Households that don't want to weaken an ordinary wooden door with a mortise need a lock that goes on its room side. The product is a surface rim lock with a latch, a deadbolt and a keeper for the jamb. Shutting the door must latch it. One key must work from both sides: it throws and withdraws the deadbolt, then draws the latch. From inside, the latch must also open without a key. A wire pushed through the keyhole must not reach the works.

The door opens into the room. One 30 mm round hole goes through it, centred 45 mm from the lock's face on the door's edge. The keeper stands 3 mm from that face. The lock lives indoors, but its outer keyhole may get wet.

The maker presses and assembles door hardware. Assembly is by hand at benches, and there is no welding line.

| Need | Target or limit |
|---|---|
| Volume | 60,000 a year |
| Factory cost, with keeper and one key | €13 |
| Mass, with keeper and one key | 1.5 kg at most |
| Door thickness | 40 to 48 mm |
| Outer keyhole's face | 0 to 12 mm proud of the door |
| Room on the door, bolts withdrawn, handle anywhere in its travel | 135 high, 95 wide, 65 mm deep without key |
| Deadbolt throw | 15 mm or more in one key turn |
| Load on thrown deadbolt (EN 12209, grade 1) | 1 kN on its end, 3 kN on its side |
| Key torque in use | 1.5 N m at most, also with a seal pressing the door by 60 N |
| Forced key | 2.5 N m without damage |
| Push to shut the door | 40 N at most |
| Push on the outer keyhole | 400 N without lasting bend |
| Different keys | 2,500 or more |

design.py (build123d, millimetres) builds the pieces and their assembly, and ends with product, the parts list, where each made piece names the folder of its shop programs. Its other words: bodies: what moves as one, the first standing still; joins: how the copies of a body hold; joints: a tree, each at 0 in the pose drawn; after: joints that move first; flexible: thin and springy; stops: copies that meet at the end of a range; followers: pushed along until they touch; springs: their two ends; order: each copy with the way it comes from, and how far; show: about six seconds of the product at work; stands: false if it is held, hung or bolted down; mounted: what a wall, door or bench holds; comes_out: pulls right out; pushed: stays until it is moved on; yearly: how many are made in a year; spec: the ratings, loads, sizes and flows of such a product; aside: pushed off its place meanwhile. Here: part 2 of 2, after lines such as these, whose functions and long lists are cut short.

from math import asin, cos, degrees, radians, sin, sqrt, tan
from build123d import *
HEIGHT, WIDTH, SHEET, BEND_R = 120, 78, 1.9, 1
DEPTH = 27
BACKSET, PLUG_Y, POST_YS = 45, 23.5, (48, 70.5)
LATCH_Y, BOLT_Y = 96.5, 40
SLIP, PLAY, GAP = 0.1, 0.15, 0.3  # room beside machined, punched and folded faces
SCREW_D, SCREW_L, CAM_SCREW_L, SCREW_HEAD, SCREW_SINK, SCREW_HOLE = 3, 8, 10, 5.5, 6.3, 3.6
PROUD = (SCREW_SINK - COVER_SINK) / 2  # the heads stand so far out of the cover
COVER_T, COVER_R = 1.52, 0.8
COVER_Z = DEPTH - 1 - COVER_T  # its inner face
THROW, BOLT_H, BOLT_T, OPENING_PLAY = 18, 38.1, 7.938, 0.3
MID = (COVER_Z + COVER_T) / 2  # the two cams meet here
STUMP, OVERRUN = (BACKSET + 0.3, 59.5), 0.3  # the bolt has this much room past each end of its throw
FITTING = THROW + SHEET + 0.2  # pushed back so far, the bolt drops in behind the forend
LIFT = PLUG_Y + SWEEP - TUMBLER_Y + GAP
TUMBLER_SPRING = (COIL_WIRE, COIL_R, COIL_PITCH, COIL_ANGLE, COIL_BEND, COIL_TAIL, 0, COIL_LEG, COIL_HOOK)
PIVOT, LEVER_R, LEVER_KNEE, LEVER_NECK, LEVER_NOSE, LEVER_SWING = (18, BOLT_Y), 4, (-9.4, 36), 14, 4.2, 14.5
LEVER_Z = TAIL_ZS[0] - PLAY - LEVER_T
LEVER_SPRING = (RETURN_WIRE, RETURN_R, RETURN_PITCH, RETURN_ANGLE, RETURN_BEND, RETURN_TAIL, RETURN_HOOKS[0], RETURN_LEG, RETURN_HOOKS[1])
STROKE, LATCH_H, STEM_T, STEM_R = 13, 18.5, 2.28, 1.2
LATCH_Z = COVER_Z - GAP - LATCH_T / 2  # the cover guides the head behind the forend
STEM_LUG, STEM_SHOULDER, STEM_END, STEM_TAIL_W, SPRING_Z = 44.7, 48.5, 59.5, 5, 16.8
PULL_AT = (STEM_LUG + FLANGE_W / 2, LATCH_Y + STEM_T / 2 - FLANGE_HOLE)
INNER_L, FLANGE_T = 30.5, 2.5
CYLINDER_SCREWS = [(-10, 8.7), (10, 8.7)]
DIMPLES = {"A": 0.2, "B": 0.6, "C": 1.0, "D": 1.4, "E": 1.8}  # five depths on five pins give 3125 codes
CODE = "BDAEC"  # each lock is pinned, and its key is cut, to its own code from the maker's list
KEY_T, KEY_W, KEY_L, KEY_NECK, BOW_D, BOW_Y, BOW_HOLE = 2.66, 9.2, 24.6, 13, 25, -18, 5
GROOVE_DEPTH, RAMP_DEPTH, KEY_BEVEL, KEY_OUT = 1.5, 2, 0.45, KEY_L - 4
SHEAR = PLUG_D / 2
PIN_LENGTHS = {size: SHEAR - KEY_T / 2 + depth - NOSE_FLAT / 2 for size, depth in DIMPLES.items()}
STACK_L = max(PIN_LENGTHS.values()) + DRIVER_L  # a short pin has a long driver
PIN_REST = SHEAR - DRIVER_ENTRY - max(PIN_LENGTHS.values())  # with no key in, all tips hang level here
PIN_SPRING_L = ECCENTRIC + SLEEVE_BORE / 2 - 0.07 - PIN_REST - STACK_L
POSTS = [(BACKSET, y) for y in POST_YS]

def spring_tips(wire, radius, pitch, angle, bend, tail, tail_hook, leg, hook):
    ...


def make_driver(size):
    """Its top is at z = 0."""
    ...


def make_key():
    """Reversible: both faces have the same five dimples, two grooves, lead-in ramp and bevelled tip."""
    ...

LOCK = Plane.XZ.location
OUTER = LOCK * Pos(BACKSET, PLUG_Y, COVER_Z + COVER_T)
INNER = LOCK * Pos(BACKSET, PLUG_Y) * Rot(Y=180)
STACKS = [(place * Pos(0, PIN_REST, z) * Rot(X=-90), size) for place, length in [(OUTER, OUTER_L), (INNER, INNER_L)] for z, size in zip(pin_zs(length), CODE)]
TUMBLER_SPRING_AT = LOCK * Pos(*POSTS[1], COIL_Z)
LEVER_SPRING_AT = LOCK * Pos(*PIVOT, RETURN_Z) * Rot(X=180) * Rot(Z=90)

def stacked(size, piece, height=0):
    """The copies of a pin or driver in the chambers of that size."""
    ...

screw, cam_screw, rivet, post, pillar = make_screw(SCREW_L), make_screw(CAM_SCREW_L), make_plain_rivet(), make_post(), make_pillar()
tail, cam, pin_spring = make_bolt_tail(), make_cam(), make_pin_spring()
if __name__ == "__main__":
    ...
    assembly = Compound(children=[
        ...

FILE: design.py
        *stacked("E", make_driver("E"), STACK_L),  # Driver E
        *[place * Pos(Z=STACK_L) * pin_spring for place, _ in STACKS],  # Pin spring
        INNER * Pos(Z=INNER_L + SLIP + KEY_OUT) * Rot(X=-90) * make_key(),  # Key-1
        *[LOCK * Pos(x, y, COVER_Z + COVER_T + PROUD) * screw for x, y in POSTS],  # Screw

        *[place * Pos(x, y, -seat) * Rot(X=180) * screw for place, seat in [(OUTER, COVER_T + PROUD), (INNER, SHEET)] for x, y in CYLINDER_SCREWS],  # Screw
        LOCK * Pos(*PULL_AT, SHEET + SLIP + STEM_T) * screw,  # Screw-7
    ])


def at(x, y, z):
    return [x, -z, y]


def made(name, material, finish, sizes=(), **more):
    names = [f"{name} {size}" for size in sizes] or [name]
    return {each: {"folder": each.lower().replace(" ", "_"), "material": material, "finish": finish, **more} for each in names}


def screws(length, grams):
    return {"bought": f"ISO 7046 M3x{length} countersunk screw, cross recess Z1, with locking patch", "material": "steel", "finish": "nickel", "grams": grams,
            "threads": [{"male": True, "d": SCREW_D, "pitch": 0.5, "from": [0, 0, (SCREW_D - SCREW_SINK) / 2], "to": [0, 0, -length]}]}


def hooked(copy, place, sizes, *bodies):
    return {"copy": copy, **{end: [body, (place * Pos(tip)).position] for end, body, tip in zip(("from", "to"), bodies, spring_tips(*sizes))}}


YELLOW_ZINC = "#9c8d50 zinc"
RIGHT, LEFT, UP, ROOM, DOOR = [1, 0, 0], [-1, 0, 0], [0, 0, 1], [0, 1, 0], [0, -1, 0]

PINS, DRIVERS = [[f"{name} {size}-{(CODE * 2)[:i + 1].count(size)}" for i, size in enumerate(CODE * 2)] for name in ("Key pin", "Driver")]
PIN_SPRINGS = [f"Pin spring-{i}" for i in range(1, 11)]
RIVETS = ["Plain rivet-1", "Plain rivet-2", "Shoulder rivet-1"]
BOLT = ["Bolt head-1", "Bolt tail-1", "Bolt tail-2", "Pivot rivet-1", "Lever spring-1", *RIVETS]
SLID_BACK = {**{name: [FITTING, 0, 0] for name in [*BOLT, "Transfer lever-1"]}, "Tumbler-1": [0, 0, LIFT - 1]}
TURN = [-139, 388]  # from the finger against the thrown bolt's tail to the latch at its stop
PIN_LIFTS = [SHEAR - PIN_REST - PIN_LENGTHS[size] for size in CODE]
STACK_AT = [place.position for place, _ in STACKS]


def cylinder_steps(name, first, way):
    """Springs and drivers are loaded from the bore and held up by a follower, which the pinned plug pushes out."""
    stack, out = slice(first, first + 5), [0, 65 * way[1], 0]
    return [{"group": f"{name} plug", "steps": [{"put": [f"{name} plug-1"]}, {"put": PINS[stack], "from": UP, "travel": 15}]},
            {"put": [f"{name} body-1"]}, {"put": [f"{name} sleeve-1"], "from": [0, -way[1], 0], "travel": 60},
            {"put": PIN_SPRINGS[stack], "path": [[0, 0, -PIN_REST - STACK_L - PIN_SPRING_L / 2], out]},
            {"put": DRIVERS[stack], "path": [[0, 0, -SHEAR], out]},
            {"put": [f"@{name} plug"], "from": way, "travel": 65, "aside": {driver: [0, 0, lift + SLIP] for driver, lift in zip(DRIVERS[stack], PIN_LIFTS)}}]


product = {
    "name": "Surface rim lock with keeper",
    "yearly": 60000,
    "pieces": {
        **made("Case", "steel DC01", "chrome"),
        **made("Keeper", "steel DC01", "chrome"),
        **made("Cover", "steel DC01", YELLOW_ZINC),
        **made("Bed plate", "mild steel S235", "zinc steel"),
        **made("Post", "cold-heading steel C10C", "zinc steel", set=True),
        **made("Pillar", "cold-heading steel C10C", "zinc steel", set=True),
        **made("Spacer", "mild steel S235", "zinc steel"),
        **made("Bolt head", "structural steel S355", "zinc steel"),
        **made("Bolt tail", "structural steel S355", YELLOW_ZINC),
        **made("Plain rivet", "cold-heading steel C10C", "zinc steel", set=True),
        **made("Shoulder rivet", "cold-heading steel C10C", "zinc steel", set=True),
        **made("Pivot rivet", "cold-heading steel C10C", "zinc steel", set=True),
        **made("Transfer lever", "structural steel S500MC", YELLOW_ZINC),
        **made("Lever spring", "stainless spring steel 301", "stainless steel", flexible=True),
        **made("Tumbler", "structural steel S355", YELLOW_ZINC),
        **made("Tumbler spring", "stainless spring steel 301", "stainless steel", flexible=True),
        **made("Latch head", "zinc", "chrome"),
        **made("Latch stem", "steel DC01", YELLOW_ZINC),
        **made("Latch spring", "stainless steel 304", "stainless steel"),
        **made("Pull", "zinc", "chrome"),
        **made("Outer body", "brass C360", "chrome"),
        **made("Inner body", "brass C360", "chrome"),
        **made("Outer sleeve", "brass C260", "chrome"),
        **made("Inner sleeve", "brass C260", "chrome"),
        **made("Outer plug", "brass C360", "chrome"),
        **made("Inner plug", "brass C360", "chrome"),
        **made("Cam", "sintered steel", "blackened steel"),
        **made("Key pin", "brass C360", "brass", DIMPLES),
        **made("Driver", "brass C360", "brass", DIMPLES),
        **made("Pin spring", "stainless steel 304", "stainless steel"),
        **made("Key", "nickel silver", "nickel silver"),
        "Screw": screws(SCREW_L, 0.45),
        "Cam screw": screws(CAM_SCREW_L, 0.54),
        "Spring pin": {"bought": "slotted spring pin ISO 8752 3 x 20, heavy duty, 6.32 kN", "material": "spring steel", "finish": "oiled spring steel", "grams": 0.66, "flexible": True},
    },
    "bodies": {
        "case": ["Case-1"],
        "bolt": BOLT,
        "tumbler": ["Tumbler-1"],
        "lever": ["Transfer lever-1"],
        "latch": ["Latch head-1", "Latch stem-1", "Spring pin-1", "Pull-1", "Screw-7"],
        "outer plug": ["Outer plug-1", "Cam-1", "Cam screw-1", "Cam screw-2"],
        "inner plug": ["Inner plug-1", "Cam-2", "Cam screw-3", "Cam screw-4"],
        "key": ["Key-1"],
        **{f"pin {i}": [pin] for i, pin in enumerate(PINS, 1)},
        **{f"driver {i}": [driver] for i, driver in enumerate(DRIVERS, 1)},
    },
    "joins": [
        *[[f"{name}-{i}", "Case-1", "stake"] for name in ("Post", "Pillar") for i in (1, 2)], ["Pivot rivet-1", "Bolt tail-1", "stake"],
        *[[rivet, f"Bolt tail-{i}", "stake"] for rivet in RIVETS for i in (1, 2)],
        ["Spring pin-1", "Latch head-1", "press"], ["Spring pin-1", "Latch stem-1", "press"],
        ["Outer sleeve-1", "Outer body-1", "press"], ["Inner sleeve-1", "Inner body-1", "press"],
    ],
    "joints": [
        {"name": "inner turn", "type": "hinge", "on": "case", "moves": "inner plug", "at": at(BACKSET, PLUG_Y, 0), "axis": ROOM, "range": TURN, "after": {"key": -KEY_OUT}},
        {"name": "outer turn", "type": "hinge", "on": "case", "moves": "outer plug", "at": at(BACKSET, PLUG_Y, DEPTH), "axis": ROOM, "range": TURN,
         "after": {f"pin {i}": lift for i, lift in enumerate(PIN_LIFTS, 1)}},  # the key lifts these pins when it is put in from outside
        {"name": "key", "type": "slide", "on": "inner plug", "moves": "key", "at": at(BACKSET, PLUG_Y, -INNER_L), "axis": ROOM, "range": [-KEY_OUT, KEY_L - KEY_OUT + 2], "comes_out": True},
        *[{"name": f"{part} {i}", "type": "slide", "on": on, "moves": f"{part} {i}", "at": STACK_AT[i - 1], "axis": UP, "range": [0, KEY_T / 2 - PIN_REST]}
          for i in range(1, 11) for part, on in [("pin", "outer plug" if i < 6 else "inner plug"), ("driver", "case")]],
        {"name": "bolt", "type": "slide", "on": "case", "moves": "bolt", "at": at(0, BOLT_Y, MID), "axis": RIGHT, "range": [-OVERRUN, THROW + OVERRUN]},
        {"name": "tumbler", "type": "slide", "on": "case", "moves": "tumbler", "at": at(*POSTS[0], MID), "axis": UP, "range": [0, LIFT]},
        {"name": "lever", "type": "hinge", "on": "bolt", "moves": "lever", "at": at(*PIVOT, LEVER_Z), "axis": ROOM, "range": [0, LEVER_SWING]},
        {"name": "latch", "type": "slide", "on": "case", "moves": "latch", "at": at(0, LATCH_Y, LATCH_Z), "axis": RIGHT, "range": [0, STROKE]},
    ],
    "stops": [
        {"joint": "key", "at": -KEY_OUT, "between": ["Key-1", "Inner plug-1"]},
        {"joint": "bolt", "at": -OVERRUN, "between": ["Bolt tail-1", "Post-1"]},
        {"joint": "tumbler", "at": 0, "between": ["Tumbler-1", "Post-2"]},
        {"joint": "lever", "at": 0, "between": ["Transfer lever-1", "Plain rivet-2"]},
        {"joint": "lever", "at": LEVER_SWING, "between": ["Transfer lever-1", "Plain rivet-1"]},
        {"joint": "latch", "at": 0, "between": ["Latch head-1", "Case-1"]},
        {"joint": "latch", "at": STROKE, "between": ["Pull-1", "Case-1"]},
    ],
    "followers": [
        {"joint": "tumbler", "between": ["Tumbler-1", "Cam-2", "Cam-1"], "toward": -1},
        {"joint": "bolt", "between": ["Bolt tail-1", "Cam-2"], "pushed": True},
        {"joint": "bolt", "between": ["Bolt tail-2", "Cam-1"], "pushed": True},
        {"joint": "lever", "between": ["Transfer lever-1", "Cam-2", "Cam-1"], "toward": -1},
        {"joint": "latch", "between": ["Latch stem-1", "Transfer lever-1"], "toward": -1},
        *[{"joint": f"pin {i}", "between": [PINS[i - 1], "Key-1"], "toward": -1} for i in range(6, 11)],
        *[{"joint": f"driver {i}", "between": [DRIVERS[i - 1], PINS[i - 1], "Outer plug-1" if i < 6 else "Inner plug-1"], "toward": -1} for i in range(1, 11)],
    ],
    "springs": [
        *[{"copy": spring, "from": [f"driver {i}", point + (0, 0, STACK_L)], "to": ["case", point + (0, 0, STACK_L + PIN_SPRING_L)]}
          for i, (spring, point) in enumerate(zip(PIN_SPRINGS, STACK_AT), 1)],
        {"copy": "Latch spring-1", "from": ["latch", at(STEM_SHOULDER, LATCH_Y, SPRING_Z)], "to": ["case", at(WIDTH - SHEET, LATCH_Y, SPRING_Z)]},
        hooked("Tumbler spring-1", TUMBLER_SPRING_AT, TUMBLER_SPRING, "case", "tumbler"),
        hooked("Lever spring-1", LEVER_SPRING_AT, LEVER_SPRING, "bolt", "lever"),
    ],
    "order": [
        {"put": ["Bolt tail-1"]},
        {"put": ["Transfer lever-1"], "from": ROOM, "travel": 30},
        {"put": ["Pivot rivet-1"], "from": ROOM, "travel": 20},
        {"put": ["Plain rivet-1", "Plain rivet-2"], "from": ROOM, "travel": 20},
        {"put": ["Shoulder rivet-1"], "from": DOOR, "travel": 20},
        {"put": ["Bolt head-1", "Tumbler-1"], "from": DOOR, "travel": 20},
        {"put": ["Bolt tail-2"], "from": DOOR, "travel": 20},
        {"put": ["Lever spring-1"], "from": ROOM, "travel": 20},
        {"group": "inner cylinder", "steps": cylinder_steps("Inner", 5, ROOM)},
        {"group": "case", "steps": [
            {"put": ["Case-1"]},
            {"put": ["Bed plate-1"], "from": DOOR, "travel": 45},
            {"put": ["Post-1", "Post-2", "Pillar-1", "Pillar-2"], "from": DOOR, "travel": 45},
            {"put": ["@inner cylinder"], "from": ROOM, "travel": 30},
            {"put": ["Screw-5", "Screw-6"], "from": DOOR, "travel": 45}]},
        {"put": ["@case"], "from": ROOM, "travel": 50, "aside": SLID_BACK},  # the bolt is laid into the case and slid out through the forend
        {"put": ["Cam-2"], "from": DOOR, "travel": 45},
        {"put": ["Cam screw-3", "Cam screw-4"], "from": DOOR, "travel": 45},
        {"group": "latch", "steps": [
            {"put": ["Latch head-1"]},
            {"put": ["Latch stem-1"], "from": RIGHT, "travel": 20},
            {"put": ["Spring pin-1"], "from": UP, "travel": 30}]},
        {"put": ["@latch"], "path": [[STROKE + SHEET + 0.2, 0, 0], [0, -50, 0]]},
        {"put": ["Pull-1"], "from": ROOM, "travel": 20},
        {"put": ["Screw-7"], "from": DOOR, "travel": 45},
        {"put": ["Latch spring-1"], "from": DOOR, "travel": 40},
        {"put": ["Spacer-1"], "from": DOOR, "travel": 30},
        {"put": ["Tumbler spring-1"], "from": DOOR, "travel": 40},
        {"group": "cover", "steps": [
            *cylinder_steps("Outer", 0, DOOR),
            {"put": ["Cover-1"], "from": ROOM, "travel": 30},
            {"put": ["Screw-3", "Screw-4"], "from": ROOM, "travel": 30},
            {"put": ["Cam-1"], "from": ROOM, "travel": 30},
            {"put": ["Cam screw-1", "Cam screw-2"], "from": ROOM, "travel": 30}]},
        {"put": ["@cover"], "from": DOOR, "travel": 50},
        {"put": ["Screw-1", "Screw-2"], "from": DOOR, "travel": 30},
        {"put": ["Key-1"], "from": ROOM, "travel": 20},
        {"put": ["Keeper-1"], "from": LEFT, "travel": 30},
    ],
    "show": [{"move": {"key": -KEY_OUT}, "seconds": 1}, {"move": {"inner turn": 360}, "seconds": 2}, {"move": {"inner turn": TURN[1]}, "seconds": 0.8},
             {"move": {"inner turn": 0}, "seconds": 2.2}, {"move": {"key": 0}, "seconds": 0.7}],
    "spec": {
        "size": [None, None, HEIGHT],
        "grams": 1320,
        "loads": [{"on": "Bolt head-1", "newtons": 1000, "way": RIGHT, "at": at(-THROW, BOLT_Y, MID)},  # end and side load of EN 12209, grade 1
                  {"on": "Bolt head-1", "newtons": 3000, "way": DOOR, "at": at(-4, BOLT_Y, MID)},
                  {"joint": "inner turn", "newton_metres": 1.5}],
        "work": [{"drive": "inner turn", "by": "finger", "out": "bolt", "travel": THROW, "newtons": 15}],
    },
    "stands": False,
    "mounted": ["Case-1", "Keeper-1"],  # on the jamb the keeper stands square, 3 from the forend, and takes both bolts
}
